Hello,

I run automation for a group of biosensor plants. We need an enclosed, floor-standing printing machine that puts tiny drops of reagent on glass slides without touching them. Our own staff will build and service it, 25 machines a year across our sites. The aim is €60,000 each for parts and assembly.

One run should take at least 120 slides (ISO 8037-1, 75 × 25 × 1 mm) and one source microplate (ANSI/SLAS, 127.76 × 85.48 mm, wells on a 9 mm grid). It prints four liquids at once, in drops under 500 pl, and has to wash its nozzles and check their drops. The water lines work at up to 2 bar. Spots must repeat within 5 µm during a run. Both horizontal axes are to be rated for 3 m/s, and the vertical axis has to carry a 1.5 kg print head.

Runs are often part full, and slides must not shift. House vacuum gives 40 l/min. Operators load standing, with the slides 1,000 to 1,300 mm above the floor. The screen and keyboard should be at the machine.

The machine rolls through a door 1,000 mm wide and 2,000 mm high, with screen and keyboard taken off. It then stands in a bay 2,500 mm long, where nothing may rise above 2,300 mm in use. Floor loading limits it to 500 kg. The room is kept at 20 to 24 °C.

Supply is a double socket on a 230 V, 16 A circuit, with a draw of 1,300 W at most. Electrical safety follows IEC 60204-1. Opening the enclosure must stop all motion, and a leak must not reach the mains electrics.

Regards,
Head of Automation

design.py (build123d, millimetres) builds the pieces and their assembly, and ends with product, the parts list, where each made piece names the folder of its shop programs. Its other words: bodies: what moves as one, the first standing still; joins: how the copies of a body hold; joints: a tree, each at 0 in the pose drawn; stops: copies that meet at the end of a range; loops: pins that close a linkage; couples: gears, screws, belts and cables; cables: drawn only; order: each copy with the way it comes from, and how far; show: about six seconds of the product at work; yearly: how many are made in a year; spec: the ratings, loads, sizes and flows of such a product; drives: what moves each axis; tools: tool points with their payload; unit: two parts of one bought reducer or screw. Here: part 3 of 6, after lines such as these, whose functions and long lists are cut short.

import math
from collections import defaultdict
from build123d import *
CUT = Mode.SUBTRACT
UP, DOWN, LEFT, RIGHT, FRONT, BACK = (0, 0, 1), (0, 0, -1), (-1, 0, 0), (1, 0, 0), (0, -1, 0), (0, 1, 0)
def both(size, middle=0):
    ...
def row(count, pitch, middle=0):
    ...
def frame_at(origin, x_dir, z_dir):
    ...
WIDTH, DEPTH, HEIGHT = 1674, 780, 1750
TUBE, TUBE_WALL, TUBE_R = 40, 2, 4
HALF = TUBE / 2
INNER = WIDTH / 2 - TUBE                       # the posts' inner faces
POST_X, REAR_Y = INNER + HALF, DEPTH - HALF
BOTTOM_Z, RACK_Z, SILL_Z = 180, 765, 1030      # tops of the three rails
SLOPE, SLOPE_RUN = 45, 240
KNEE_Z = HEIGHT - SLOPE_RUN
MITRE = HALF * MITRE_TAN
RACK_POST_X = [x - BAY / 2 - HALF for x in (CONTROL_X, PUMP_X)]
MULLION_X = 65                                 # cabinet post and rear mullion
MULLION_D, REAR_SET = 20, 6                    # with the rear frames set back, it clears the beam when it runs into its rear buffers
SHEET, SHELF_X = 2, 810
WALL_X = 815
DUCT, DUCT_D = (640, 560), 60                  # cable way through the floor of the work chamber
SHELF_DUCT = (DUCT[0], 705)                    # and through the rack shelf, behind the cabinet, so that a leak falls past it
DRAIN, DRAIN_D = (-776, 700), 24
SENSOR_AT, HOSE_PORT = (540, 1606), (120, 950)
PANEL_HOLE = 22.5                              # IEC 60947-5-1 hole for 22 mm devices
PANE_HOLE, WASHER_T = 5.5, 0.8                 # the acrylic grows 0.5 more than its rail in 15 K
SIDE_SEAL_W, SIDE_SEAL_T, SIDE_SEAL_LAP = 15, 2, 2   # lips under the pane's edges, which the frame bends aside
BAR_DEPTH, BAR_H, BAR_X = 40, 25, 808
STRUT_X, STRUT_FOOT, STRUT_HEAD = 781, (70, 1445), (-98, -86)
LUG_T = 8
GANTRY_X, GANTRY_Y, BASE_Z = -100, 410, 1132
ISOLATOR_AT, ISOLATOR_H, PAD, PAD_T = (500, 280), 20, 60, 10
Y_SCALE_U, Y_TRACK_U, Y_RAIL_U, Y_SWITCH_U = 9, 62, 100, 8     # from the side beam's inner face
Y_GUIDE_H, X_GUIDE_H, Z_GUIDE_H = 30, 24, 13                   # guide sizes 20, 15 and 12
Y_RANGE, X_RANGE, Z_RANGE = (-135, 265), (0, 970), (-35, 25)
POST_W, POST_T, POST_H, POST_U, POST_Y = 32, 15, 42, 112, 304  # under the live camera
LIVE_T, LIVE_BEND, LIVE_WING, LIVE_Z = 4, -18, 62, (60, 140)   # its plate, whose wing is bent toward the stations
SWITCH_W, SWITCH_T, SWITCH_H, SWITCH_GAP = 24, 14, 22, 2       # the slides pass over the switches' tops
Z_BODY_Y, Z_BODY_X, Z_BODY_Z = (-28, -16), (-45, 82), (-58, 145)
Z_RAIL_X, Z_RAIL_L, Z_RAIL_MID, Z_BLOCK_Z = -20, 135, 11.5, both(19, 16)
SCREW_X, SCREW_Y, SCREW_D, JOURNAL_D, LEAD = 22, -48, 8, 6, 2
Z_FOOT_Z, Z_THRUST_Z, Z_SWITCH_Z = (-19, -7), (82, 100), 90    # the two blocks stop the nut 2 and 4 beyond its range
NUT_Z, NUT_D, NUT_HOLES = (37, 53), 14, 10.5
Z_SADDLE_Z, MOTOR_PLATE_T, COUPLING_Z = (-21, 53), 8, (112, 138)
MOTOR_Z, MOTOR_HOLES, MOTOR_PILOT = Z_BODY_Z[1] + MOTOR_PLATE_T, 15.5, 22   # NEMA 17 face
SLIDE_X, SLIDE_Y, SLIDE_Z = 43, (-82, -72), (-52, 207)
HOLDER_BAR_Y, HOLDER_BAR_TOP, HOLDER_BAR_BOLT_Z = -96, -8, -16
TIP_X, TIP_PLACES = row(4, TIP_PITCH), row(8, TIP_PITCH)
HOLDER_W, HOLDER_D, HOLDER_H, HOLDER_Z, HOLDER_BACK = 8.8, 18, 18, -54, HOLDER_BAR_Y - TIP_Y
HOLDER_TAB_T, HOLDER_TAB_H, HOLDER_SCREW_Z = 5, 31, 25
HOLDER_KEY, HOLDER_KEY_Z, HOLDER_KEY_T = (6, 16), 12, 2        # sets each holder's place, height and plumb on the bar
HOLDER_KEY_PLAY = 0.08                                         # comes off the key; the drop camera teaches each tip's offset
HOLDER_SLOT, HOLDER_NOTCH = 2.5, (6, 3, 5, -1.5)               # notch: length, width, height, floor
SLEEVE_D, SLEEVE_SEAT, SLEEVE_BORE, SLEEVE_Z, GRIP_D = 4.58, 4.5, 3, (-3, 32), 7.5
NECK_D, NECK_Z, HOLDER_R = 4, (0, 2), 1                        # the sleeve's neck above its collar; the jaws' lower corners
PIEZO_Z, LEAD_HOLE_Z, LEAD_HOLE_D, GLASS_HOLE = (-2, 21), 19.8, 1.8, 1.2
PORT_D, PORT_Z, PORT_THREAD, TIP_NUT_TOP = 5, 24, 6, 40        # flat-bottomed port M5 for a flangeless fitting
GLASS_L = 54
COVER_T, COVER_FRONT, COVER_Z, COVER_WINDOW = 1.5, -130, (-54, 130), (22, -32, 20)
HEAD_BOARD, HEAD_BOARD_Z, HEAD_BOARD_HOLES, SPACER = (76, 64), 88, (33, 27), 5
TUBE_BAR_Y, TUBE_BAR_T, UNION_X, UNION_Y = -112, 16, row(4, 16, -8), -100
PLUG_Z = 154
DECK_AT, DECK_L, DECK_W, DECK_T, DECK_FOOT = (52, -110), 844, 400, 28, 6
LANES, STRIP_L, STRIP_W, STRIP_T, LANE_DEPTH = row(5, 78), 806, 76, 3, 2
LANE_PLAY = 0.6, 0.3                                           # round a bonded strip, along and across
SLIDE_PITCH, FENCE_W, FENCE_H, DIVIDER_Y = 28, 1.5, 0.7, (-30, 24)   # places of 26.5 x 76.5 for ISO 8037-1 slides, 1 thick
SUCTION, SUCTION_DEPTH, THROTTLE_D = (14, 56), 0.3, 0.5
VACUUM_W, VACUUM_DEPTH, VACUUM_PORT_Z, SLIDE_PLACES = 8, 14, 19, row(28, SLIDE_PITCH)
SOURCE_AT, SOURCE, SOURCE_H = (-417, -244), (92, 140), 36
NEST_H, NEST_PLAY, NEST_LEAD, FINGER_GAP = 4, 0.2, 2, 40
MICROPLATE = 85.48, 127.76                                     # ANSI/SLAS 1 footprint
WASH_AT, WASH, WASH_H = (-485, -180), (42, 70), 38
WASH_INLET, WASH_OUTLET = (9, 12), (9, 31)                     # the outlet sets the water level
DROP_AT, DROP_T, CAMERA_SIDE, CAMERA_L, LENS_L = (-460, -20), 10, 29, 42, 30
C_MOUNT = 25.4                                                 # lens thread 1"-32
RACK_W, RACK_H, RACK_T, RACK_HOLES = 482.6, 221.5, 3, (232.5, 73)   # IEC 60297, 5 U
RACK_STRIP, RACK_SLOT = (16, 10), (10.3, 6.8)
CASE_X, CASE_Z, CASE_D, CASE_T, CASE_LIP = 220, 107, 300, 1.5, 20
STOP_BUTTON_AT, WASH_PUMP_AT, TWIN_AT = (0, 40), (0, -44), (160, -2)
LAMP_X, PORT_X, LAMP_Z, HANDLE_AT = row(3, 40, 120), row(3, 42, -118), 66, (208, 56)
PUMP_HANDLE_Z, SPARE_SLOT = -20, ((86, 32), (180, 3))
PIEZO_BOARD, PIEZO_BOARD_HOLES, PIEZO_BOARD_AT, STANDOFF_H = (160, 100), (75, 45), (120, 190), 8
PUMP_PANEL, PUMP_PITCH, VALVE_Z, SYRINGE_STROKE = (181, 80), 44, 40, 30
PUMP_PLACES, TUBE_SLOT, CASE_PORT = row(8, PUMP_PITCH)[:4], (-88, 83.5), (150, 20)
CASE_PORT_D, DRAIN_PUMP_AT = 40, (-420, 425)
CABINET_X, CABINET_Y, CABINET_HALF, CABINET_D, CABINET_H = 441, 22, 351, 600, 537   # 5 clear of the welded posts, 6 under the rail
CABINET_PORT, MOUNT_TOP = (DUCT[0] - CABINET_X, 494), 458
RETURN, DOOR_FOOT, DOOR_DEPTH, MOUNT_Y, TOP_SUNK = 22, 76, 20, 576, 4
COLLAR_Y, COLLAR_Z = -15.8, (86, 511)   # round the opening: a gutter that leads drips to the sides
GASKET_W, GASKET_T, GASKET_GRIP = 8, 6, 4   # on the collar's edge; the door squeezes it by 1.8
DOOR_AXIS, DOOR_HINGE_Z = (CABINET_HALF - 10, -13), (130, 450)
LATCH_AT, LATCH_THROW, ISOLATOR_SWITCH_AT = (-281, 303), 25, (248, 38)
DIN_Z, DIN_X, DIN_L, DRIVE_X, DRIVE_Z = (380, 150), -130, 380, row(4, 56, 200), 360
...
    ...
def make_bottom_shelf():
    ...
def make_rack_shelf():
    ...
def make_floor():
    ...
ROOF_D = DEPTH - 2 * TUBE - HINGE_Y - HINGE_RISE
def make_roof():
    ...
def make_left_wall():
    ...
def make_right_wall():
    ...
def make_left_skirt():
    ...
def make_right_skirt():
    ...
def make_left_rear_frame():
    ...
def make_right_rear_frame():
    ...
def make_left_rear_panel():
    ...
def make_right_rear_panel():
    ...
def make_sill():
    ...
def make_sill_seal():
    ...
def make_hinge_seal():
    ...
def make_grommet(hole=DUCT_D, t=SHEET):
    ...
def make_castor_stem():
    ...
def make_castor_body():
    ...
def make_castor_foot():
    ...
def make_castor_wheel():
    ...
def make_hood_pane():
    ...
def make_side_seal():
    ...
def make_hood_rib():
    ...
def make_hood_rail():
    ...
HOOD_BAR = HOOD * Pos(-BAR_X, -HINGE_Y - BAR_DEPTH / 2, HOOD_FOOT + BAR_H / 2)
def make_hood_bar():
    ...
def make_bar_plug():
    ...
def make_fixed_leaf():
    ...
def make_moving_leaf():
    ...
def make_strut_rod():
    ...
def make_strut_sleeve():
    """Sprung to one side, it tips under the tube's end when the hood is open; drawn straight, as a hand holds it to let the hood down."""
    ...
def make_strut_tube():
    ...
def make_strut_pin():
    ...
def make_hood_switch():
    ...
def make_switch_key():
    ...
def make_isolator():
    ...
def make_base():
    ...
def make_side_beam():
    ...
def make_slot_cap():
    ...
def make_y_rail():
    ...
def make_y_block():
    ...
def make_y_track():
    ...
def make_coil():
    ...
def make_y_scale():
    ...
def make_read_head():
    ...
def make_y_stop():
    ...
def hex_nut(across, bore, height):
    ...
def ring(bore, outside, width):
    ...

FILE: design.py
def make_locknut():
    with BuildPart() as p:   # ISO 4035 M6 x 0.75
        hex_nut(10, JOURNAL_D, 3)
        turned([(0, 0), (4.9, 0), (5.8, 0.6), (5.8, 2.4), (4.9, 3), (0, 3)], mode=Mode.INTERSECT)
    return p.part


def make_coupling():
    with BuildPart() as p:
        low, high = COUPLING_Z
        turned([(2.5, low), (9.5, low), (9.5, low + 9), (8, low + 9), (8, high - 9), (9.5, high - 9), (9.5, high), (2.5, high)])
    return p.part


def make_motor_plate():
    with BuildPart() as p:
        z, back = (Z_BODY_Z[1], MOTOR_Z), Z_BODY_Y[1]
        prism("z", z, [(Z_BODY_X[0], back), (Z_BODY_X[0], Z_BODY_Y[0] - 4), (SCREW_X - 22, SCREW_Y - 21), (SCREW_X + 22, SCREW_Y - 21), (62, Z_BODY_Y[0] - 4), (62, back)])
        turned(seat_profile(MOTOR_PILOT + 0.05, MOTOR_PLATE_T, MOTOR_Z), [Pos(SCREW_X, SCREW_Y, 0)], CUT)
        MOTOR_SCREWS.clear(CARRIAGE)
        MOTOR_PLATE_SCREWS.clear()
    return p.part


def make_z_motor():
    with BuildPart() as p:
        block(both(21), both(21), (MOTOR_Z, MOTOR_Z + 46), 4)
        rods("z", (MOTOR_Z - 2, MOTOR_Z), MOTOR_PILOT)
        holes("z", (MOTOR_Z + 8, MOTOR_Z + 40), 22.6)
        holes("z", (MOTOR_Z - 2, MOTOR_Z + 46), 5.1)
        MOTOR_SCREWS.tap(through=5.5)
    return p.part


def make_z_rotor():
    with BuildPart() as p:
        rods("z", (MOTOR_Z - 24, MOTOR_Z + 70), 5)
        rods("z", (MOTOR_Z + 8.1, MOTOR_Z + 39.9), 22)
    return p.part


def make_z_brake():
    with BuildPart() as p:
        rods("z", (MOTOR_Z + 46, MOTOR_Z + 62), 40)
        holes("z", (MOTOR_Z + 46, MOTOR_Z + 62), 5.1)
    return p.part


def make_z_encoder():
    with BuildPart() as p:
        rods("z", (MOTOR_Z + 62, MOTOR_Z + 74), 36)
        block(both(8), (10, 24), (MOTOR_Z + 63, MOTOR_Z + 73))
        holes("z", (MOTOR_Z + 62, MOTOR_Z + 71), 5.1)
    return p.part


def make_z_saddle():
    with BuildPart() as p:
        face, edge = Z_BODY_Y[0] - Z_GUIDE_H, Z_RAIL_X + 15
        far, flag = SCREW_X + 16, Z_SWITCH_Z - Z_RANGE[1] - 2   # the flag trips the home switch 2 above the range
        prism("y", (SLIDE_Y[1], face), [(Z_RAIL_X - 15, Z_SADDLE_Z[0]), (edge, Z_SADDLE_Z[0]), (edge, NUT_Z[0], 5.5), (far, NUT_Z[0]), (far, NUT_Z[1]),
                                        (edge, NUT_Z[1], 5.5), (edge, flag), (Z_RAIL_X - 15, flag)])
        block((Z_RAIL_X - 15, edge + 6), (Z_BODY_Y[0] - SWITCH_H - SWITCH_GAP, face), (NUT_Z[1], flag), mode=CUT)
        block((edge + 7, far), (face, SCREW_Y + 11), NUT_Z)
        turned(seat_profile(NUT_D, NUT_Z[1] - NUT_Z[0]), [Pos(SCREW_X, SCREW_Y, NUT_Z[0]) * Rot(180, 0, 0)], CUT)
        Z_BLOCK_SCREWS.clear(CARRIAGE, sunk=20)
        NUT_SCREWS.tap(CARRIAGE, through=NUT_Z[1] - NUT_Z[0])
        SLIDE_SCREWS.tap()
    return p.part


# ---------------------------------------------------------------- head


def make_slide():
    with BuildPart() as p:
        t = SLIDE_Y[1] - SLIDE_Y[0]
        block(both(SLIDE_X), SLIDE_Y, SLIDE_Z)
        SLIDE_SCREWS.clear(sunk=t)
        TUBE_BAR_SCREWS.clear(sunk=t)
        HOLDER_BAR_DOWELS.ream(PRESS, through=t)
        for screws in (HOLDER_BAR_SCREWS, HEAD_BOARD_SCREWS, PLUG_SCREWS):
            screws.tap(CARRIAGE, through=t)
        COVER_SCREWS.tap(CARRIAGE)
    return p.part


def make_holder_bar():
    with BuildPart() as p:
        t = (HOLDER_BAR_Y, SLIDE_Y[0])
        block(both(SLIDE_X - 3), t, (SLIDE_Z[0], HOLDER_BAR_TOP))
        pads("y", (t[0], t[0] + HOLDER_KEY_T + 0.2), grid(TIP_PLACES, [HOLDER_Z + HOLDER_KEY_Z]), HOLDER_KEY, HOLDER_KEY[0], CUT)
        holes("y", t, HOLDER_SCREWS.d, grid(TIP_PLACES, [HOLDER_Z + HOLDER_SCREW_Z]))
        HOLDER_BAR_SCREWS.clear(sunk=10)
        HOLDER_BAR_DOWELS.ream(SLIP, through=t[1] - t[0])
    return p.part


def make_holder():
    """The slot runs 9 past the seat: each jaw springs 0.04 and presses with 14 N, and about 8 N draws the sleeve out upward."""
    with BuildPart() as p:
        front, root = HOLDER_BACK - HOLDER_D, HOLDER_BACK - HOLDER_TAB_T
        left, right = both(HOLDER_W / 2)
        prism("y", (front, HOLDER_BACK), [(left, 0, HOLDER_R), (right, 0, HOLDER_R), (right, HOLDER_H), (left, HOLDER_H)])
        block(both(HOLDER_W / 2), (root, HOLDER_BACK), (HOLDER_H, HOLDER_TAB_H))
        pads("y", (HOLDER_BACK, HOLDER_BACK + HOLDER_KEY_T), [(0, HOLDER_KEY_Z)], [side - HOLDER_KEY_PLAY for side in HOLDER_KEY], HOLDER_KEY[0])
        turned(seat_profile(SLEEVE_SEAT, HOLDER_H, HOLDER_H), mode=CUT)
        block(both(HOLDER_SLOT / 2), (front, root), (0, HOLDER_H), mode=CUT)
        length, width, z, floor = HOLDER_NOTCH
        pads("y", (front, floor), [(0, z)], (length, width), width / 2, CUT)
        HOLDER_SCREWS.clear()
    return p.part


SLEEVE_PROFILE = [(SLEEVE_D / 2 - 0.3, SLEEVE_Z[0]), (SLEEVE_D / 2, SLEEVE_Z[0] + 1), (SLEEVE_D / 2, HOLDER_H), (GRIP_D / 2, HOLDER_H), (GRIP_D / 2, SLEEVE_Z[1])]
PORT_CORE = PORT_D - METRIC[PORT_D][0]


def make_sleeve():
    """Its grip stands on the holder and sets the tip's height; the glass is bonded in at a gauge, measured from that shoulder."""
    with BuildPart() as p:
        turned([(0, SLEEVE_Z[0]), *SLEEVE_PROFILE, (0, SLEEVE_Z[1])])
        turned([(NECK_D / 2, NECK_Z[0]), (SLEEVE_D, NECK_Z[0]), (SLEEVE_D, NECK_Z[1]), (NECK_D / 2, NECK_Z[1])], mode=CUT)
        holes("z", (SLEEVE_Z[0], PIEZO_Z[1]), SLEEVE_BORE)
        holes("z", SLEEVE_Z, GLASS_HOLE)
        holes("z", (PORT_Z, SLEEVE_Z[1]), PORT_CORE)
        holes("z", (SLEEVE_Z[1] - PORT_THREAD, SLEEVE_Z[1]), PORT_D)
        holes("y", (-GRIP_D / 2, -1), LEAD_HOLE_D, [(0, LEAD_HOLE_Z)])   # the epoxy that holds the piezo also pots its two leads here
    return p.part


def make_piezo_tube():
    with BuildPart() as p:
        rods("z", PIEZO_Z, SLEEVE_BORE - 0.06)
        holes("z", PIEZO_Z, 1.06)
    return p.part


TIP_NUT_THREAD = SLEEVE_Z[1] - PORT_THREAD + 1, SLEEVE_Z[1] + 1


def make_tip_nut():
    with BuildPart() as p:
        low, high = TIP_NUT_THREAD
        turned([(0, PORT_Z), (2, PORT_Z), (2, low), (PORT_D / 2, low), (PORT_D / 2, high), (3.5, high), (3.5, TIP_NUT_TOP - 1), (2.5, TIP_NUT_TOP), (0, TIP_NUT_TOP)])
        holes("z", (PORT_Z, TIP_NUT_TOP), 1)
    return p.part


def make_capillary():
    with BuildPart() as p:
        turned([(0.04, 0), (0.22, 0), (0.25, 0.6), (0.5, 2), (0.5, GLASS_L), (0.35, GLASS_L), (0.35, 2), (0.04, 0.3)])
    return p.part


def make_head_board():
    with BuildPart() as p:
        block(both(HEAD_BOARD[0] / 2), both(HEAD_BOARD[1] / 2), (0, 1.6))
        holes("z", (0, 1.6), 3.2, grid(both(HEAD_BOARD_HOLES[0]), both(HEAD_BOARD_HOLES[1])))
    return p.part


def make_spacer():
    with BuildPart() as p:
        ring(3.2, 6, SPACER)
    return p.part


def make_head_cover():
    with BuildPart() as p:
        x = SLIDE_X + COVER_T
        folded("z", COVER_Z, [(-x, SLIDE_Y[1]), (-x, COVER_FRONT), (x, COVER_FRONT), (x, SLIDE_Y[1])], COVER_T)
        front = (COVER_FRONT, COVER_FRONT + COVER_T)
        block(both(COVER_WINDOW[0]), front, COVER_WINDOW[1:], 3, "y", CUT)
        pads("y", front, [(0, 116)], (16, 14), 3, CUT)
        holes("y", front, 7, grid(both(26), (44, 72, 100)))
        COVER_SCREWS.clear(CARRIAGE)
    return p.part


def make_head_plug():
    with BuildPart() as p:
        block(both(36), (SLIDE_Y[0] - 3, SLIDE_Y[0]), both(7, PLUG_Z), 3, "y")
        block(both(25), (SLIDE_Y[0] - 12, SLIDE_Y[0]), both(18, PLUG_Z), 3, "y")
        PLUG_SCREWS.clear()
    return p.part


def make_tube_bar():
    with BuildPart() as p:
        z = (SLIDE_Z[1] - TUBE_BAR_T, SLIDE_Z[1])
        block(both(SLIDE_X), (TUBE_BAR_Y, SLIDE_Y[0]), z)
        holes("z", z, 6, grid(UNION_X, [UNION_Y]))
        TUBE_BAR_SCREWS.tap()
    return p.part


def make_union():
    with BuildPart() as p:
        turned([(0.8, -12), (3, -12), (3, 0), (5.5, 0), (5.5, 10), (3, 14), (0.8, 14)])
    return p.part


def make_camera():
    with BuildPart() as p:
        block(both(CAMERA_SIDE / 2), (-CAMERA_SIDE, 0), (0, CAMERA_L), 2)
        rods("z", (CAMERA_L, CAMERA_L + 5), 10, [(0, -CAMERA_SIDE / 2)])
        holes("z", (0, 6), C_MOUNT, [(0, -CAMERA_SIDE / 2)])
        CAMERA_SCREWS.tap(through=5.5)
    return p.part


def make_lens():
    with BuildPart() as p:
        turned([(0, 4), (C_MOUNT / 2, 4), (C_MOUNT / 2, 0), (14, 0), (14, -14), (13, -14), (13, -LENS_L), (10, -LENS_L), (10, 3 - LENS_L), (0, 3 - LENS_L)], [Pos(0, -CAMERA_SIDE / 2, 0)])
    return p.part


def make_ring_light():
    with BuildPart() as p:
        turned([(8, 2.5), (10, 2.5), (10, 0), (19, 0), (19, -10), (13, -10), (8, -4)], [Pos(0, -CAMERA_SIDE / 2, -LENS_L)])
    return p.part


def make_live_post():
    with BuildPart() as p:
        block(both(POST_W / 2), (0, POST_T), (0, POST_H))
        POST_SCREWS.clear(sunk=POST_H)
        LIVE_SCREWS.tap(LIVE_POST, through=POST_T)
    return p.part


def make_live_plate():
    with BuildPart() as p:
        tip, (low, high) = (WING * Pos(-LIVE_WING, 0, 0)).position, LIVE_Z
        folded("z", LIVE_Z, [(tip.X, tip.Y), (LIVE_BEND, 0), (POST_W / 2 - 8, 0)], LIVE_T, 5)
        prism("y", (0, LIVE_T), [(LIVE_BEND + 6, 14), (POST_W / 2, 14), (POST_W / 2, low), (POST_W / 2 - 8, low + 10), (LIVE_BEND + 6, low + 10)])
        with BuildSketch(Plane(WING * Plane.XZ.location)) as windows:
            with Locations(*grid(row(2, 24, -37), (low + 11, high - 12))):
                RectangleRounded(16, 12, 4)
        extrude(windows.sketch, amount=-LIVE_T, mode=CUT)
        LIVE_SCREWS.clear()
        CAMERA_SCREWS.clear(LIVE_PLATE, [2])
    return p.part


# ---------------------------------------------------------------- deck and stations


def make_deck():
    with BuildPart() as p:
        block(both(DECK_L / 2), both(DECK_W / 2), (0, DECK_T))
        lane = DECK_T - LANE_DEPTH
        pads("z", (lane, DECK_T), grid([0], LANES), (STRIP_L + LANE_PLAY[0], STRIP_W + LANE_PLAY[1]), 6, CUT)
        pads("z", (DECK_T - VACUUM_DEPTH, lane), grid([0], LANES), (STRIP_L - 12, VACUUM_W), VACUUM_W / 2, CUT)
        holes("x", (STRIP_L / 2 - 12, DECK_L / 2), 5 - METRIC[5][0], grid(LANES, [VACUUM_PORT_Z]))
        holes("x", (DECK_L / 2 - 8, DECK_L / 2), 5, grid(LANES, [VACUUM_PORT_Z]))
        DECK_SCREWS.clear(sunk=DECK_T)
        DECK_FRONT_SCREWS.tap()
    return p.part


def make_target_strip():
    """Each slide is pushed against the fence behind it and the divider on its left, and lies over a shallow suction pad.
    The throttles keep 0.8 kPa under a slide even with 139 places empty (40 l/min): 0.6 N, 13 times its weight."""
    with BuildPart() as p:
        top, fence = (STRIP_T, STRIP_T + FENCE_H), len(SLIDE_PLACES) * SLIDE_PITCH + FENCE_W
        block(both(STRIP_L / 2), both(STRIP_W / 2), (0, STRIP_T), 6)
        block(both(fence / 2), (STRIP_W / 2 - FENCE_W, STRIP_W / 2), top)
        pads("z", top, grid(row(len(SLIDE_PLACES) + 1, SLIDE_PITCH), [sum(DIVIDER_Y) / 2]), (FENCE_W, DIVIDER_Y[1] - DIVIDER_Y[0]))
        pads("z", (STRIP_T - SUCTION_DEPTH, STRIP_T), grid(SLIDE_PLACES, [0]), SUCTION, SUCTION[0] / 2, CUT)
        holes("z", (0, STRIP_T), THROTTLE_D, grid(SLIDE_PLACES, [0]))
    return p.part


DECK_FOOT_D = 20


def make_deck_foot():
    with BuildPart() as p:
        rods("z", (0, DECK_FOOT), DECK_FOOT_D)
        chamfer(p.edges().filter_by(GeomType.CIRCLE), LEAD_IN)
        holes("z", (0, DECK_FOOT), METRIC[6][1])
    return p.part


def make_vacuum_tee():
    with BuildPart() as p:
        rods("z", (-5, 0), 5)
        rods("z", (0, 10), 9)
        rods("y", both(14), 11, [(0, 11)])
        holes("y", both(14), 6, [(0, 11)])
        holes("z", (-5, 11), 2.5)
    return p.part


def make_source_holder():
    """Six chamfered stops lead the plate in; its corners lie free, whatever their radius."""
    with BuildPart() as p:
        seat = SOURCE_H - NEST_H
        block(both(SOURCE[0] / 2), both(SOURCE[1] / 2), (0, seat))
        block(both(FINGER_GAP / 2), both(SOURCE[1]), (seat - 4, seat), mode=CUT)
        for k, axis, spans in ((0, "y", [both(42)]), (1, "x", [both(6, x) for x in both(28)])):
            near, far = MICROPLATE[k] / 2 + NEST_PLAY, SOURCE[k] / 2
            section = [(near, seat), (far, seat), (far, SOURCE_H), (near + NEST_LEAD, SOURCE_H), (near, SOURCE_H - NEST_LEAD)]
            for span, way in grid(spans, both(1)):
                prism(axis, span, [(way * u, z) for u, z in section][::way])
        SOURCE_SCREWS.clear(sunk=SOURCE_H)
    return p.part


def make_wash_station():
    with BuildPart() as p:
        block(both(WASH[0] / 2), both(WASH[1] / 2), (0, WASH_H), 3)
        block(both(17), (-16, 16), (8, WASH_H), 4, mode=CUT)
        holes("y", (16, WASH[1] / 2), 5, [WASH_INLET])
        holes("y", (-WASH[1] / 2, -16), 5, [WASH_OUTLET])
        WASH_SCREWS.clear(sunk=WASH_H)
    return p.part


def make_hose_barb():
    with BuildPart() as p:
        turned([(1.25, -6), (2.5, -6), (2.5, 0), (4.5, 0), (4.5, 4), (2, 4), (2, 12), (1.25, 12)])
    return p.part


STROBE_AT = Pos(0, -41, DROP_T + CAMERA_SIDE / 2) * Rot(-90, 0, 0)


def make_drop_station():
    with BuildPart() as p:
        block(both(30), (-40, 100), (0, DROP_T))
        block(both(30), (-40, -32), (DROP_T, 34))
        holes("y", (-40, -32), 5.1, [(0, STROBE_AT.position.Z)])
        DROP_SCREWS.clear(sunk=DROP_T)
        CAMERA_SCREWS.clear(DROP_STATION, [0], sunk=DROP_T)
    return p.part


def make_strobe():
    with BuildPart() as p:
        turned([(0, 0), (2.9, 0), (2.9, 1), (2.5, 1), (2.5, 6.1), (0, 6.1)])
        with Locations((0, 0, 6.1)):
            Sphere(2.5, arc_size1=0, align=(Align.CENTER, Align.CENTER, Align.MIN))
        block(both(1.5), both(0.25), (-4, 0))
    return p.part


def make_air_bracket():
    with BuildPart() as p:
        folded("z", both(90), [(-106, 0), (0, 0), (0, 36)], SHEET)
        AIR_SCREWS.clear()
    return p.part


def make_hose_clip():
    with BuildPart() as p:
        block(both(10), (-3, 0), both(16), 2, "y")
        block(both(7), (-3, -1), both(12), 1, "y", CUT)
        block(both(5), (-25, -1), both(5), 4)
        holes("z", both(5), 6, [(0, -20)])
        block(both(2.2), (-25, -20), both(5), mode=CUT)
    return p.part


def make_air_unit():
    with BuildPart() as p:
        block(both(20, -56), (-40, 0), (-66, 20), 4)
        block(both(27, -72), (-36, 0), (20, 60), 3, "y")
        turned([(0, -66), (17, -66), (17, -96), (10, -104), (0, -104)], [Pos(-56, -20, 0)])
        rods("z", (60, 96), 12, [(-54, -18)])
        AIR_SCREWS.tap(through=10)
    return p.part


def make_air_gauge():
    with BuildPart() as p:
        turned([(0, 0), (18, 0), (18, 12), (16, 14), (0, 14)], [Pos(-58, -40, -46) * Rot(90, 0, 0)])
    return p.part


def make_air_display():
    with BuildPart() as p:
        block(both(25, -72), (-38, -36), (25, 53), 2, "y")
    return p.part


def make_air_valve():
    with BuildPart() as p:
        turned([(0, 96), (12, 96), (16, 104), (16, 126), (8, 130), (0, 130)], [Pos(-54, -18, 0)])
    return p.part


def make_humidity_sensor():
    with BuildPart() as p:
        turned([(0, -14), (11, -14), (11, 0), (27, 0), (27, 26), (20, 28), (20, 50), (17, 54), (0, 54)])
    return p.part


# ---------------------------------------------------------------- rack units


def rack_front():
    block(both(RACK_W / 2), (0, RACK_T), both(RACK_H / 2), 2, "y")
    pads("y", (0, RACK_T), grid(both(RACK_HOLES[0]), both(RACK_HOLES[1])), RACK_SLOT, RACK_SLOT[1] / 2, CUT)
    TRAY_SCREWS.clear()
    LID_SCREWS.clear()


def make_control_front():
    with BuildPart() as p:
        rack_front()
        holes("y", (0, RACK_T), PANEL_HOLE, [STOP_BUTTON_AT, TWIN_AT, *grid(LAMP_X, [LAMP_Z])])
        holes("y", (0, RACK_T), 6, grid(PORT_X, [LAMP_Z]))
        holes("y", (0, RACK_T), 37, [WASH_PUMP_AT])
        HANDLE_SCREWS.clear(CONTROL, [0, 1])
        WASH_PUMP_SCREWS.clear(CONTROL)
    return p.part


def make_pump_front():
    with BuildPart() as p:
        rack_front()
        x, z = PUMP_PANEL[0] - 4, PUMP_PANEL[1] - 14
        block(both(x), (0, RACK_T), both(z), 1, "y", CUT)
        pads("y", (0, RACK_T), [TUBE_SLOT], (184, 5), 2.5, CUT)
        PUMP_PANEL_SCREWS.tap(through=RACK_T)
        HANDLE_SCREWS.clear(PUMP_UNIT, [2, 3])
    return p.part


def make_pump_panel():
    with BuildPart() as p:
        t = (-RACK_T, 0)
        block(both(PUMP_PANEL[0]), t, both(PUMP_PANEL[1]), 2, "y")
        holes("y", t, 31, grid(PUMP_PLACES, [VALVE_Z]))
        pads("y", t, grid(PUMP_PLACES, [-10]), (12, 92), 3, CUT)
        pads("y", t, [SPARE_SLOT[0]], SPARE_SLOT[1], SPARE_SLOT[1][1] / 2, CUT)
        PUMP_PANEL_SCREWS.clear()
        PUMP_SCREWS.clear(PUMP_UNIT)
    return p.part


def case_tray():
    x, back, gap = CASE_X - CASE_T, RACK_T + CASE_D, 2 * CASE_T + 2
    folded("x", both(x - gap), [(RACK_T, CASE_LIP - CASE_Z), (RACK_T, -CASE_Z), (back, -CASE_Z), (back, CASE_Z - CASE_T - 0.5)], CASE_T)
    folded("y", (RACK_T + gap, back - gap), [(-x, CASE_LIP - CASE_Z), (-x, -CASE_Z), (x, -CASE_Z), (x, CASE_LIP - CASE_Z)], CASE_T)
    TRAY_SCREWS.clinch(CASE_T)
    CASE_SCREWS.clinch(CASE_T, CONTROL, [0, 1])
    holes("y", (back - CASE_T, back), CASE_PORT_D, [CASE_PORT])
    pads("y", (back - CASE_T, back), grid(row(12, 14, -90), [40]), (5, 60), 2.5, CUT)


def make_control_tray():
    with BuildPart() as p:
        case_tray()
        holes("z", (-CASE_Z, CASE_FLOOR), 4.2, grid(both(PIEZO_BOARD_HOLES[0], PIEZO_BOARD_AT[0]), both(PIEZO_BOARD_HOLES[1], PIEZO_BOARD_AT[1])))
        CONVERTER_SCREWS.clear(CONTROL)
        EARTH_SCREWS.clinch(CASE_T, CONTROL, [ON_CASE])
    return p.part


def make_pump_tray():
    with BuildPart() as p:
        case_tray()
    return p.part


def make_case_lid():
    with BuildPart() as p:
        gap = 2 * CASE_T + 2
        folded("y", (RACK_T + gap, RACK_T + CASE_D), [(CASE_X, 2 - CASE_Z), (CASE_X, CASE_Z), (-CASE_X, CASE_Z), (-CASE_X, 2 - CASE_Z)], CASE_T)
        folded("x", both(CASE_X - gap - CASE_T), [(RACK_T + 40, CASE_Z), (RACK_T, CASE_Z), (RACK_T, CASE_Z - CASE_LIP)], CASE_T)
        LID_SCREWS.clinch(CASE_T)
        CASE_SCREWS.clear(CONTROL, [0, 1])
    return p.part


def make_handle():
    with BuildPart() as p:
        z = HANDLE_AT[1] + 5
        prism("x", both(5), [(0, z), (-36, z, 14), (-36, -z, 14), (0, -z), (0, 10 - z), (-28, 10 - z, 6), (-28, z - 10, 6), (0, z - 10)])
        HANDLE_SCREWS.tap(through=9)
    return p.part


def panel_body(depth):
    """The threaded neck and contact body of a 22 mm device."""
    turned([(0, 0), (11, 0), (11, -14), (9.5, -14), (9.5, -depth), (0, -depth)])


def make_lamp():
    with BuildPart() as p:
        panel_body(44)
        turned([(0, 0), (13, 0), (13, 4), (11, 5), (10, 10), (6, 12), (0, 12)])
    return p.part


def make_stop_collar():
    with BuildPart() as p:
        panel_body(56)
        turned([(0, 0), (32, 0), (32, 3), (18, 6), (16, 18), (0, 18)])
    return p.part


def make_stop_mushroom():
    with BuildPart() as p:
        turned([(0, 18), (12, 18), (12, 24), (20, 26), (20, 34), (16, 38), (0, 40)])
    return p.part


def make_twin_button():
    with BuildPart() as p:
        panel_body(50)
        block(both(15), both(28), (0, 9), 15)
    return p.part


def make_twin_key():
    with BuildPart() as p:
        block(both(12), both(25), (9, 12), 12)
        block(both(13), (-26, 4), (9, 12), mode=CUT)
    return p.part


def make_ring_nut():
    with BuildPart() as p:
        hex_nut(27, 22, -6)
    return p.part


def make_port():
    with BuildPart() as p:
        turned([(1.5, -8), (3, -8), (3, 0), (6.5, 0), (6.5, 4), (4, 5), (4, 9), (1.5, 9)])
    return p.part


def make_wash_pump():
    with BuildPart() as p:
        block(both(31), both(29), (0, 22), 9)
        rods("z", (-62, 0), 36)
        rods("y", (-37, -29), 7, grid(both(8), [11]))
        holes("z", (6, 22), 38)
        holes("z", (-40, 6), 6.1)
        WASH_PUMP_SCREWS.tap(through=7)
    return p.part


def make_wash_rotor():
    with BuildPart() as p:
        rods("z", (-39.9, 23), 6)
        rods("z", (18, 21), 36)
        rods("z", (6.1, 18), 10, [(12 * math.cos(a), 12 * math.sin(a)) for a in row(3, 2 * math.pi / 3)])
    return p.part


def make_piezo_board():
    with BuildPart() as p:
        block(both(PIEZO_BOARD[0] / 2), both(PIEZO_BOARD[1] / 2), (0, 1.6))
        holes("z", (0, 1.6), 3.2, grid(both(PIEZO_BOARD_HOLES[0]), both(PIEZO_BOARD_HOLES[1])))
    return p.part


def make_standoff():
    with BuildPart() as p:
        ring(3, 4.2, STANDOFF_H)
    return p.part


def make_piezo_supply():
    with BuildPart() as p:
        block(both(26), both(45), (0, 26), 2)
        block(both(18), (45, 53), (4, 16))
        CONVERTER_SCREWS.tap(through=6)
    return p.part


def make_drain_pump():
    with BuildPart() as p:
        block(both(20), both(45), (0, 8), 3)
        block(both(20), (-45, -10), (8, 50), 3)
        rods("y", (-10, 45), 36, [(0, 25)])
        rods("x", (-32, -20), 6, grid(both(9, -28), [16]))
        DRAIN_PUMP_SCREWS.tap(through=6)
    return p.part


SYRINGE_Y, SYRINGE_FOOT = -14, -12


def make_pump_drive():
    with BuildPart() as p:
        block(both(PUMP_PITCH / 2 - 0.5), (0, 104), both(63.5))
        block(both(21), (104, 112), (-50, -8))
        block(both(4.05), (0, 30), (SYRINGE_FOOT - SYRINGE_STROKE - 9, SYRINGE_FOOT - 1), mode=CUT)
        PUMP_SCREWS.tap(through=7)
    return p.part


def make_pump_valve():
    with BuildPart() as p:
        turned([(0, 0), (15, 0), (15, 22), (13, 24), (0, 24)], [Pos(0, 0, VALVE_Z) * Rot(90, 0, 0)])
    return p.part


def make_syringe_barrel():
    with BuildPart() as p:
        rods("z", (SYRINGE_FOOT, VALVE_Z - 15), 8, [(0, SYRINGE_Y)])
        holes("z", (SYRINGE_FOOT, VALVE_Z - 17), 3.3, [(0, SYRINGE_Y)])
        holes("z", (SYRINGE_FOOT, VALVE_Z - 15), 0.8, [(0, SYRINGE_Y)])
    return p.part


def make_plunger():
    with BuildPart() as p:
        arm = SYRINGE_FOOT - SYRINGE_STROKE - 1
        block(both(4), (SYRINGE_Y - 5, 29.9), (arm - 8, arm))
        rods("z", (arm, SYRINGE_FOOT + 4), 3.24, [(0, SYRINGE_Y)])
        rods("y", (SYRINGE_Y - 10, SYRINGE_Y - 5), 8, [(0, arm - 4)])
    return p.part

# ---------------------------------------------------------------- cabinet

CABINET_IN, COLLAR_X, TOP_Z = CABINET_HALF - SHEET, CABINET_HALF - RETURN, CABINET_H - TOP_SUNK
COLLAR_HALF, COLLAR = (COLLAR_Z[1] - COLLAR_Z[0]) / 2, CABINET * Pos(0, 0, sum(COLLAR_Z) / 2)


def make_cabinet_shell():
    with BuildPart() as p:
        x = CABINET_HALF
        folded("z", (0, CABINET_H), [(x - RETURN, 0), (x, 0), (x, CABINET_D), (-x, CABINET_D), (-x, 0), (RETURN - x, 0)], SHEET)
        pads("x", both(x), grid(row(8, 12, FAN_AT[0]), [FAN_AT[1]]), (6, 90), 3, CUT)   # air in at the fan, out on the right
        holes("x", (-x, -CABINET_IN), GLAND_D + 0.5, GLAND_AT)
        holes("y", (CABINET_D - SHEET, CABINET_D), DUCT_D, [CABINET_PORT])
        FAN_SCREWS.clear(CABINET)
        SHIELD_SCREWS.clinch(SHEET, CABINET)
        KICK_SCREWS.clinch(SHEET)
    return p.part


def make_cabinet_floor():
    with BuildPart() as p:
        block(both(CABINET_IN), (3 * SHEET, CABINET_D - SHEET), (0, SHEET), SHEET)
        folded("x", both(CABINET_HALF - RETURN - 0.5), [(0, 26), (0, 0), (40, 0)], SHEET)
        KICK_SCREWS.clinch(SHEET)
        CABINET_SCREWS.clinch(SHEET)
        block(both(34, ISOLATOR_SWITCH_AT[0]), (0, SHEET), (14, 26), mode=CUT)
    return p.part


def make_cabinet_top():
    """Welded tight all round; what falls on it runs over its apron into the gutter."""
    with BuildPart() as p:
        block(both(CABINET_IN), (SHEET, CABINET_D - SHEET), (TOP_Z - SHEET, TOP_Z), SHEET)
        folded("x", both(COLLAR_X - 0.5), [(0, COLLAR_Z[1]), (0, TOP_Z - SHEET), (40, TOP_Z - SHEET)], SHEET)
    return p.part


def make_collar_half():
    """One of two like halves, welded tight to each other, to the shell's returns and to the top's apron."""
    with BuildPart() as p:
        folded("y", (COLLAR_Y, SHEET), [(COLLAR_X, 0), (COLLAR_X, COLLAR_HALF), (-COLLAR_X, COLLAR_HALF), (-COLLAR_X, 0)], SHEET)
    return p.part


def collar_band(y, width):
    """A closed band of this width along the collar's edge."""
    for out, mode in ((width / 2 - SHEET / 2, Mode.ADD), (-width / 2 - SHEET / 2, CUT)):
        block(both(COLLAR_X + out), y, both(COLLAR_HALF + out), max(2 * SHEET + out, 0), "y", mode)


def make_door_gasket():
    with BuildPart() as p:
        collar_band((COLLAR_Y - GASKET_T, COLLAR_Y + GASKET_GRIP), GASKET_W)
        with BuildPart(mode=CUT):
            collar_band((COLLAR_Y, SHEET), SHEET)
    return p.part


def make_mounting_plate():
    with BuildPart() as p:
        x, back = CABINET_HALF - 24, CABINET_D - SHEET - MOUNT_Y
        folded("z", (24, MOUNT_TOP), [(-x, back), (-x, 0), (x, 0), (x, back)], SHEET)
        DIN_SCREWS.clinch(SHEET, MOUNT)
        DRIVE_SCREWS.clinch(SHEET, MOUNT)
        EARTH_SCREWS.clinch(SHEET, MOUNT, [ON_PLATE])
    return p.part


def make_kick_plate():
    with BuildPart() as p:
        block(both(CABINET_HALF - 2), (-SHEET, 0), (2, COLLAR_Z[0] - 0.5), 2, "y")
        holes("y", (-SHEET, 0), 37, [ISOLATOR_SWITCH_AT])
        KICK_SCREWS.clear()
        MAIN_SWITCH_SCREWS.clear(CABINET)
    return p.part


def make_slot_shield():
    """Keeps splashes off the air slots; open below, and still at its upper corners, which must be closed."""
    with BuildPart() as p:
        (foot, eave, ridge, top), gap, out = SHIELD_Z, 2 * SHEET + 2, SHIELD_D + SHEET
        folded("y", both(SHIELD_HALF - gap), [(0, top), (0, ridge), (SHIELD_D, eave), (SHIELD_D, foot)], SHEET)
        folded("z", (foot, eave - gap), [(0.5, -SHIELD_HALF), (out, -SHIELD_HALF), (out, SHIELD_HALF), (0.5, SHIELD_HALF)], SHEET)
        SHIELD_SCREWS.clear()
    return p.part


def make_door():
    with BuildPart() as p:
        face, edge, low, gap = -CABINET_Y, DOOR_DEPTH - CABINET_Y - 1, DOOR_FOOT, 2 * SHEET + 2
        folded("x", (gap - CABINET_HALF, CABINET_HALF - 3), [(edge, CABINET_H), (face, CABINET_H), (face, low), (edge, low)], SHEET)
        folded("z", (low + gap, CABINET_H - gap), [(-CABINET_HALF, edge), (-CABINET_HALF, face), (0, face)], SHEET)
        prism("z", (low, CABINET_H), [(CABINET_HALF, face + 2 * SHEET + 1), (CABINET_HALF, edge), (CABINET_HALF - 24, edge), (CABINET_HALF - 24, face + 2 * SHEET + 1)], CUT)
        pads("y", (face, face + SHEET), [LATCH_AT], (63, 27), 2, CUT)
        LATCH_SCREWS.clinch(SHEET, CABINET)
    return p.part


def make_hinge_pin_half():
    with BuildPart() as p:
        for z in ((-20, -10), (10, 20)):
            rods("z", z, 12)
            block((-9, 3), (3, -DOOR_AXIS[1]), z)
        block((-9, 3), (7, -DOOR_AXIS[1]), both(10))
        holes("z", both(20), 6.1)
    return p.part


def make_hinge_eye_half():
    with BuildPart() as p:
        rods("z", (-10, 9.8), 12)
        block((-6, 5), (SHEET - CABINET_Y - DOOR_AXIS[1], -2), (-10, 9.8))
        holes("z", both(10), 6.1)
    return p.part


def make_hinge_pin():
    with BuildPart() as p:   # drawn out upward to take the door off
        turned([(0, -20), (2.5, -20), (3, -19), (3, 20), (5, 20), (5, 23), (0, 23)])
    return p.part


def make_latch():
    with BuildPart() as p:
        block(both(43), (-4, 0), both(18), 4, "y")
        block(both(31), (0, CABINET_Y + 10), both(13), 2, "y")
        block((-27, 27), (-4, 14), both(10), 2, "y", CUT)
        block((-31, 29), (CABINET_Y + 2.5, CABINET_Y + 7), both(8.05), mode=CUT)
        block((-9, 24), (14, CABINET_Y + 3), both(3.05), mode=CUT)
        LATCH_SCREWS.clear()
    return p.part


def make_latch_bolt():
    with BuildPart() as p:
        block((-30, 29), (CABINET_Y + 2.55, CABINET_Y + 6.95), both(8))
        block((16, 24), (0, CABINET_Y + 3), both(3))
    return p.part


def make_main_switch():
    with BuildPart() as p:
        block(both(32), (-8, 0), both(32), 4, "y")
        rods("y", (0, 56), 36)
        MAIN_SWITCH_SCREWS.tap(through=7.5)
    return p.part


def make_main_knob():
    with BuildPart() as p:
        rods("y", (-22, -8), 58)
        block(both(28), (-40, -22), both(6), 5, "y")
    return p.part


def make_din_rail():
    with BuildPart() as p:   # EN 60715, 35 x 7.5
        half = [(0, 13.5), (-6.5, 13.5), (-6.5, 17.5), (-7.5, 17.5), (-7.5, 12.5), (-1, 12.5)]
        prism("x", both(DIN_L / 2), half + [(y, -z) for y, z in half[::-1]])
        DIN_SCREWS.clear()
    return p.part


def din_device(width, height, depth, poles):
    """A housing that clips on a DIN rail, with a row of terminals on each shoulder."""
    z, step = height / 2, depth - 18
    prism("x", both(width / 2), [(-4, z), (-step, z), (-step, z - 16), (-depth, z - 16), (-depth, 16 - z), (-step, 16 - z), (-step, -z), (-4, -z)])
    block(both(width / 2), (-7.5, -6.5), both(17.5), mode=CUT)
    block(both(width / 2), (-7.5, -4), both(15.5), mode=CUT)
    holes("y", (-step, 5 - step), 4, grid(row(poles, width / poles), both(z - 8)))


def make_motion_controller():
    with BuildPart() as p:
        din_device(*DIN_SIZES["Motion controller"])
    return p.part


def make_safety_relay():
    with BuildPart() as p:
        din_device(*DIN_SIZES["Safety relay"])
    return p.part


def make_contactor():
    with BuildPart() as p:
        din_device(*DIN_SIZES["Contactor"])
    return p.part


def make_breaker():
    with BuildPart() as p:
        din_device(*DIN_SIZES["Breaker"])
        block(both(16), (-82, -72), (2, 8))
    return p.part


def make_mains_filter():
    with BuildPart() as p:
        din_device(*DIN_SIZES["Mains filter"])
    return p.part


def make_control_supply():
    with BuildPart() as p:
        din_device(*DIN_SIZES["Control supply"])
    return p.part


def make_drive_supply():
    with BuildPart() as p:
        din_device(*DIN_SIZES["Drive supply"])
    return p.part


def make_terminals():
    with BuildPart() as p:
        din_device(*DIN_SIZES["Terminals"])
    return p.part


def make_earth_terminals():
    with BuildPart() as p:
        din_device(*DIN_SIZES["Earth terminals"])
    return p.part


def make_end_clamp():
    with BuildPart() as p:
        din_device(*DIN_SIZES["End clamp"])
    return p.part


def make_servo_drive():
    with BuildPart() as p:
        block(both(20), (-130, 0), both(75))
        block(both(20), (-3, 0), both(92), 4, "y")
        pads("y", (-140, -130), grid([0], DRIVE_PLUG_Z), (14, 28), 1)
        pads("y", (-60, -10), grid(both(19), row(9, 14)), (2, 6), mode=CUT)
        DRIVE_SCREWS.clear()
    return p.part


def make_computer():
    with BuildPart() as p:
        block(both(115), (-70, 0), both(75), 4, "y")
        block(both(60), (-3, 0), both(92), 4, "y")
        pads("y", (-70, -60), grid(row(14, 15), [0]), (8, 150), mode=CUT)
        DRIVE_SCREWS.clear()
    return p.part


def make_fan():
    with BuildPart() as p:
        block(both(60), both(60), (0, 25), 6)
        holes("z", (0, 25), 114)
        rods("z", (0, 25), 44)
        pads("z", (8, 18), [Rot(0, 0, a) * Pos(39, 0) for a in row(7, 360 / 7)], (40, 16))
        FAN_SCREWS.tap(through=12)
    return p.part


def make_gland(bore=8, lines=((0, 0),)):
    with BuildPart() as p:   # in two halves, so that a lead goes in with its plug on
        r = GLAND_D / 2
        turned([(0, -12), (r, -12), (r, 0), (r + 4, 0), (r + 4, 16), (r, 22), (0, 22)])
        holes("z", (-12, 22), bore, lines)
    return p.part


def make_gland_nut():
    with BuildPart() as p:
        hex_nut(40, GLAND_D, -7)
    return p.part


def make_earth_lug():
    with BuildPart() as p:
        rods("z", (1, 4), 10)
        block(both(2.5), (0, 18), (1, 4))
        holes("z", (1, 4), 4.3)
    return p.part


def make_earth_boss():
    with BuildPart() as p:
        ring(4, 16, EARTH_BOSS)
    return p.part


def make_toothed_washer():
    with BuildPart() as p:
        ring(4.3, 8, 1)
    return p.part


def make_mains_plug():
    with BuildPart() as p:
        turned([(0, 0), (18, 0), (18, 22), (10, 46), (6, 62), (0, 62)])
        rods("z", (-19, 0), 4.8, grid(both(9.5), [0]))
        block(both(19), (-18, -12), (0, 40), 2, "y")
    return p.part


def make_plug_stand():
    """In the coordinates of its plug, whose y axis points down."""
    with BuildPart() as p:
        gap, seat = 2 * SHEET + 2, 18
        folded("x", both(22 - gap), [(seat + PLUG_RISE, 48), (seat, 48), (seat, -12), (seat + PLUG_RISE, -12)], SHEET)
        folded("z", (gap - 12, 48 - gap), [(22, 6), (22, seat + SHEET), (-22, seat + SHEET), (-22, 6)], SHEET)
    return p.part


def make_bottle_cap():
    with BuildPart() as p:   # GL 45
        turned([(22.5, 0), (27, 0), (27, 24), (24, 27), (0, 27), (0, 23), (22.5, 23)])
        rods("z", (27, 41), 11, grid(both(10), [0]))
    return p.part


# ---------------------------------------------------------------- monitor arm

ARM_RISE, ARM_WALL = ARM_HEAD[2] - ARM_FOOT[2], -WALL_X - SHEET - ARM_FOOT[0]


def make_arm_backing():
    with BuildPart() as p:   # welded from rail to rail, so that the skirt doesn't carry the arm
        z = RACK_Z + SHEET - ARM_FOOT[2], SILL_Z - TUBE - ARM_FOOT[2]
        block((ARM_WALL + SHEET, ARM_WALL + SHEET + ARM_BACKING_T), (-64, 76), z, 5, "x")
        ARM_SCREWS.clear()
    return p.part


def make_arm_bracket():
    with BuildPart() as p:
        block((ARM_WALL - 14, ARM_WALL), both(45), (-200, -20), 8, "x")
        prism("y", both(20), [(ARM_WALL, -36), (-8, -36), (-8, -52), (ARM_WALL, -110)])
        rods("z", (-54, -36), 52)
        rods("z", (-36, 20), 24)
        ARM_SCREWS.tap(through=14)
    return p.part


def make_arm():
    with BuildPart() as p:
        prism("y", both(26), [(0, -30), (ARM_REACH - 50, ARM_RISE - 44), (ARM_REACH, ARM_RISE - 20), (ARM_REACH, ARM_RISE + 36), (ARM_REACH - 40, ARM_RISE + 36, 30), (0, 34)])
        fillet(p.edges().filter_by(Plane.XZ).filter_by(lambda e: e.length > 200), 8)
        rods("z", (-36, 38), 56)
        rods("y", both(29), 22, [(34, 12), (ARM_REACH - 44, ARM_RISE + 4)])   # pivots of the parallel links
        rods("z", (ARM_RISE - 20, ARM_RISE + 38), 56, [(ARM_REACH, 0)])
        holes("z", (-36, 20.1), 24.1)
        holes("z", (ARM_RISE - 20, ARM_RISE + 20.1), 24.1, [(ARM_REACH, 0)])
        holes("z", (ARM_RISE - 80, ARM_RISE - 20), 60, [(ARM_REACH, 0)])
    return p.part


def make_desk():
    """Column, keyboard tray with its grip, mouse tray and mouse pocket."""
    with BuildPart() as p:
        block(both(64, COLUMN_X), (-80, -46), (-100, 250), 8)
        pads("y", (-80, -78), [(COLUMN_X, -40)], (60, 8), 4, CUT)
        holes("y", (-80, -77), 10, grid(both(42, COLUMN_X), [-70]))
        block(both(58, SCREEN_X), (-80, -76), (240, SCREEN_Z + 60), 6, "y")
        block(both(24), (-50, 0), (-40, -20))
        rods("z", (-40, -20), 52)
        rods("z", (-20, 20), 24)
        block(both(64, COLUMN_X), (-190, -46), (-122, -100), 8)
        block(both(236), (-400, -170), (-122, -110), 14)
        block(both(82), (-408, -340), (-138, -122), 20)
        prism("y", (-70, -52), [(-60, -24), (-186, -30, 10), (-174, -92, 10), (-60, -92)])
        block((44, 122), (-78, -50), (-92, -6), 6)
        block((56, 117), (-74, -54), (-80, -6), 4, mode=CUT)
        SCREEN_SCREWS.clear()
    return p.part


def make_screen():
    with BuildPart() as p:
        x, z = SCREEN[0] / 2, SCREEN[1] / 2
        block(both(x, SCREEN_X), (-130, -106), both(z, SCREEN_Z), 6, "y")
        block(both(x - 50, SCREEN_X), (-106, -80), both(z - 50, SCREEN_Z), 20, "y")
        block(both(x - 16, SCREEN_X), (-130, -127), both(z - 16, SCREEN_Z), mode=CUT)
        SCREEN_SCREWS.tap(through=10)
    return p.part


def make_keyboard():
    with BuildPart() as p:
        block(both(KEYBOARD[0] / 2), both(KEYBOARD[1] / 2, -272), (-110, -94), 8)
        for k, y in enumerate(row(6, 21, -268)):
            keys = [*row(14, 20, -82), *row(3, 20, 102), *row(4, 20, 184)]
            pads("z", (-94, -88 + 2.5 * k), grid(keys, [y]), (17, 17))
    return p.part


# ---------------------------------------------------------------- standard parts


def socket(key, top, depth):
    prism("z", (top - depth, top), [(key / math.sqrt(3) * math.cos(a), key / math.sqrt(3) * math.sin(a)) for a in row(6, math.pi / 3)], CUT)


def make_screw(size):
    """ISO 4762 cap screw or ISO 7380 button head, by its name; a security screw is a button head with a pin in its socket."""
    d, length = map(int, size.split("M")[-1].split("x"))
    cap, button, height, key = METRIC[d][3:]
    with BuildPart() as p:
        shank = [(0, -length), (0.38 * d, -length), (d / 2, 0.12 * d - length), (d / 2, 0)]
        if size.startswith(("Button", "Security")):
            turned([*shank, (button / 2, 0), (button / 2, 0.15 * height), (0.42 * button, 0.55 * height), (0.22 * button, height), (0, height)])
            socket(0.62 * d, height, 0.6 * height)
            if size.startswith("Security"):
                rods("z", (0, height), d / 4)
        else:
            turned([*shank, (cap / 2, 0), (cap / 2, 0.9 * d), (0.45 * cap, d), (0, d)])
            socket(key, d, 0.55 * d)
    return p.part


def make_dowel(d, length):
    with BuildPart() as p:
        rods("z", (0, length), d)
        chamfer(p.edges().filter_by(GeomType.CIRCLE), d / 10)
    return p.part


def make_washer():
    with BuildPart() as p:
        ring(4.3, 9, WASHER_T)
    return p.part


def make_clinch_nut(d):
    shank, body, height = CLINCH[d]
    with BuildPart() as p:
        turned([(d / 2, -0.9), (shank / 2, -0.9), (shank / 2, 0), (body / 2, 0), (body / 2, height), (d / 2, height)])
    return p.part


def each(places, piece):
    return [place * piece for place in places]


def screws(size):
    return each(STOCK[size], make_screw(size))


def dowels(d, length):
    return each([place * Pos(0, 0, -length / 2) for place in STOCK[f"Dowel {d}x{length}"]], make_dowel(d, length))


def upright(x, y, z):
    return frame_at((x, y, z), UP, RIGHT)


def backward(x, z):
    return frame_at((x, TUBE, z - HALF), BACK, RIGHT)


BEARER_X = both(ISOLATOR_AT[0], GANTRY_X)
SIDE_RAILS = [backward(x, z) for z in (BOTTOM_Z, RACK_Z, SILL_Z) for x in both(POST_X)]
BEARERS = [backward(MULLION_X, BOTTOM_Z), backward(MULLION_X, RACK_Z), *(backward(x, SILL_Z) for x in BEARER_X)]
CROSS_RAILS = [Pos(-INNER, y, z - HALF) for y, z in (*grid((HALF, REAR_Y), (BOTTOM_Z, RACK_Z)), (REAR_Y, SILL_Z), (REAR_Y, HEIGHT))]
GROMMETS = [Pos(*DUCT, SILL_Z), Pos(*SHELF_DUCT, RACK_Z), CABINET * Pos(CABINET_PORT[0], CABINET_D - SHEET, CABINET_PORT[1]) * Rot(-90, 0, 0)]
HOSE_GROMMETS = [Pos(*DRAIN, SILL_Z), Pos(*DRAIN, RACK_Z), Pos(WALL_X, *HOSE_PORT) * Rot(0, 90, 0)]
DOOR_HINGES = [CABINET * Pos(*DOOR_AXIS, z) for z in DOOR_HINGE_Z]
BARBS = [WASH_STATION * frame_at((x, way[1] * WASH[1] / 2, z), RIGHT, way) for (x, z), way in ((WASH_INLET, BACK), (WASH_OUTLET, FRONT))]
DIN_ROWS = (["End clamp-1", "Motion controller-1", "Safety relay-1", "Contactor-1", "Contactor-2", "Terminals-1", "Earth terminals-1", "End clamp-2"],
            ["End clamp-3", "Terminals-2", "Breaker-1", "Mains filter-1", "Control supply-1", "Drive supply-1", "End clamp-4"])
ON_DIN = {}
for rail, names in zip(DIN_RAILS, DIN_ROWS):   # side by side between two end clamps
    widths = [DIN_SIZES[name.split("-")[0]][0] + 0.2 for name in names]
    ON_DIN |= {name: rail * Pos(sum(widths[:k]) + (widths[k] - sum(widths)) / 2, 0, 0) for k, name in enumerate(names)}
PLUG_RISE = 40   # above the shelf, where spilt water lies
MAINS_PLUG = frame_at((-190, 560, SHELF_TOP + PLUG_RISE + 18), (-0.6, -0.8, 0), (0.8, -0.6, 0))
SCREEN_PLUG = frame_at((-280, 440, SHELF_TOP + PLUG_RISE + 18), (-0.8, 0.6, 0), (-0.6, -0.8, 0))
BOTTLE_CAP = Pos(-40, 150, SHELF_TOP)

if __name__ == "__main__":
    assembly = Compound(children=[
        *each([upright(x, HALF, POST_FOOT) for x in both(POST_X)], make_front_post()),  # Front post
        *each([frame_at((x, HALF, KNEE_Z - MITRE), (0, 1, 1), RIGHT) for x in both(POST_X)], make_slope()),  # Slope
        *each([frame_at((x, SLOPE_RUN + MITRE, HEIGHT - HALF), BACK, RIGHT) for x in both(POST_X)], make_roof_tube()),  # Roof tube
        *each([frame_at((x, REAR_Y, HEIGHT - HALF), DOWN, RIGHT) for x in both(POST_X)], make_rear_post()),  # Rear post
        *each(CROSS_RAILS, make_cross_rail()),  # Cross rail
        SILL_RAIL * make_sill_rail(),  # Sill rail-1
        HINGE_RAIL * make_hinge_rail(),  # Hinge rail-1
        *each(SIDE_RAILS + BEARERS, make_side_rail()),  # Side rail
        *each([upright(x, HALF, RACK_Z) for x in RACK_POST_X], make_rack_post()),  # Rack post
        upright(MULLION_X, HALF, BOTTOM_Z) * make_cabinet_post(),  # Cabinet post-1
        upright(MULLION_X, DEPTH - MULLION_D / 2, SILL_Z) * make_mullion(),  # Mullion-1
        *each([Pos(castor.position) for castor in CASTORS], make_foot_plate()),  # Foot plate
        *each(PADS, make_isolator_pad()),  # Isolator pad
        *each([Pos(x, *STRUT_FOOT) for x in both(INNER - LUG_T / 2)], make_strut_lug()),  # Strut lug
        *each(RACK_STRIPS, make_rack_strip()),  # Rack strip
        SHELVES[0] * make_bottom_shelf(),  # Bottom shelf-1
        SHELVES[1] * make_rack_shelf(),  # Rack shelf-1
        SHELVES[2] * make_floor(),  # Floor-1
        Pos(0, DEPTH - TUBE - ROOF_D, HEIGHT - TUBE_R - SHEET) * make_roof(),  # Roof-1
        WALLS[0] * make_left_wall(),  # Left wall-1
        WALLS[1] * make_right_wall(),  # Right wall-1

        SKIRTS[0] * make_left_skirt(),  # Left skirt-1
        SKIRTS[1] * make_right_skirt(),  # Right skirt-1
        REARS[0] * make_left_rear_frame(),  # Left rear frame-1
        REARS[1] * make_right_rear_frame(),  # Right rear frame-1
        REARS[0] * make_left_rear_panel(),  # Left rear panel-1
        REARS[1] * make_right_rear_panel(),  # Right rear panel-1
        SILL * make_sill(),  # Sill-1
        SILL * Pos(0, 0, SHEET) * make_sill_seal(),  # Sill seal-1
        HINGE_RAIL * Pos(INNER, 0, 0) * make_hinge_seal(),  # Hinge seal-1
        *each(GROMMETS, make_grommet()),  # Grommet
        *each(HOSE_GROMMETS, make_grommet(DRAIN_D)),  # Hose grommet
        *each([rack * Pos(CASE_PORT[0], RACK_T + CASE_D, CASE_PORT[1]) * Rot(90, 0, 0) for rack in RACKS], make_grommet(CASE_PORT_D, CASE_T)),  # Case grommet
        *each(CASTORS, make_castor_stem()),  # Castor stem
        *each(CASTORS, make_castor_body()),  # Castor body
        *each(CASTORS, make_castor_foot()),  # Castor foot
        *each([castor * WHEEL_AT for castor in CASTORS], make_castor_wheel()),  # Castor wheel
        HOOD * make_hood_pane(),  # Hood pane-1
        *each([HOOD * Pos(x, 0, 0) for x in both(INNER + SIDE_SEAL_LAP - SIDE_SEAL_W / 2)], make_side_seal()),  # Side seal
        *each(RIBS, make_hood_rib()),  # Hood rib
        HOOD * make_hood_rail(),  # Hood rail-1
        HOOD_BAR * make_hood_bar(),  # Hood bar-1
        *each([HOOD_BAR, HOOD_BAR * Pos(2 * BAR_X, 0, 0) * Rot(0, 0, 180)], make_bar_plug()),  # Bar plug
        *each(HINGES, make_fixed_leaf()),  # Fixed leaf
        *each(LEAF_SCREWS.at, make_moving_leaf()),  # Moving leaf
        *each(STRUTS, make_strut_rod()),  # Strut rod
        STRUTS[0] * make_strut_sleeve(),  # Strut sleeve-1
        *each([strut * Pos(0, 0, STRUT_L) for strut in STRUTS], make_strut_tube()),  # Strut tube
        *each(STRUT_PINS, make_strut_pin()),  # Strut pin
        HOOD_SWITCH * make_hood_switch(),  # Hood switch-1
        SWITCH_KEY * make_switch_key(),  # Switch key-1
        *each(ISOLATORS, make_isolator()),  # Isolator
        BASE * make_base(),  # Base-1
        *each(SIDES, make_side_beam()),  # Side beam
        *each(SLOT_CAPS, make_slot_cap()),  # Slot cap
        *each(Y_RAILS, make_y_rail()),  # Y rail
        *each(Y_BLOCKS, make_y_block()),  # Y block
        *each(Y_TRACKS, make_y_track()),  # Y track
        *each(COILS, make_coil()),  # Coil
        *each([side * Pos(Y_SCALE_U, 0, 0) for side in SIDES], make_y_scale()),  # Y scale
        *each(READ_HEADS, make_read_head()),  # Read head
        *each(Y_STOPS, make_y_stop()),  # Y stop
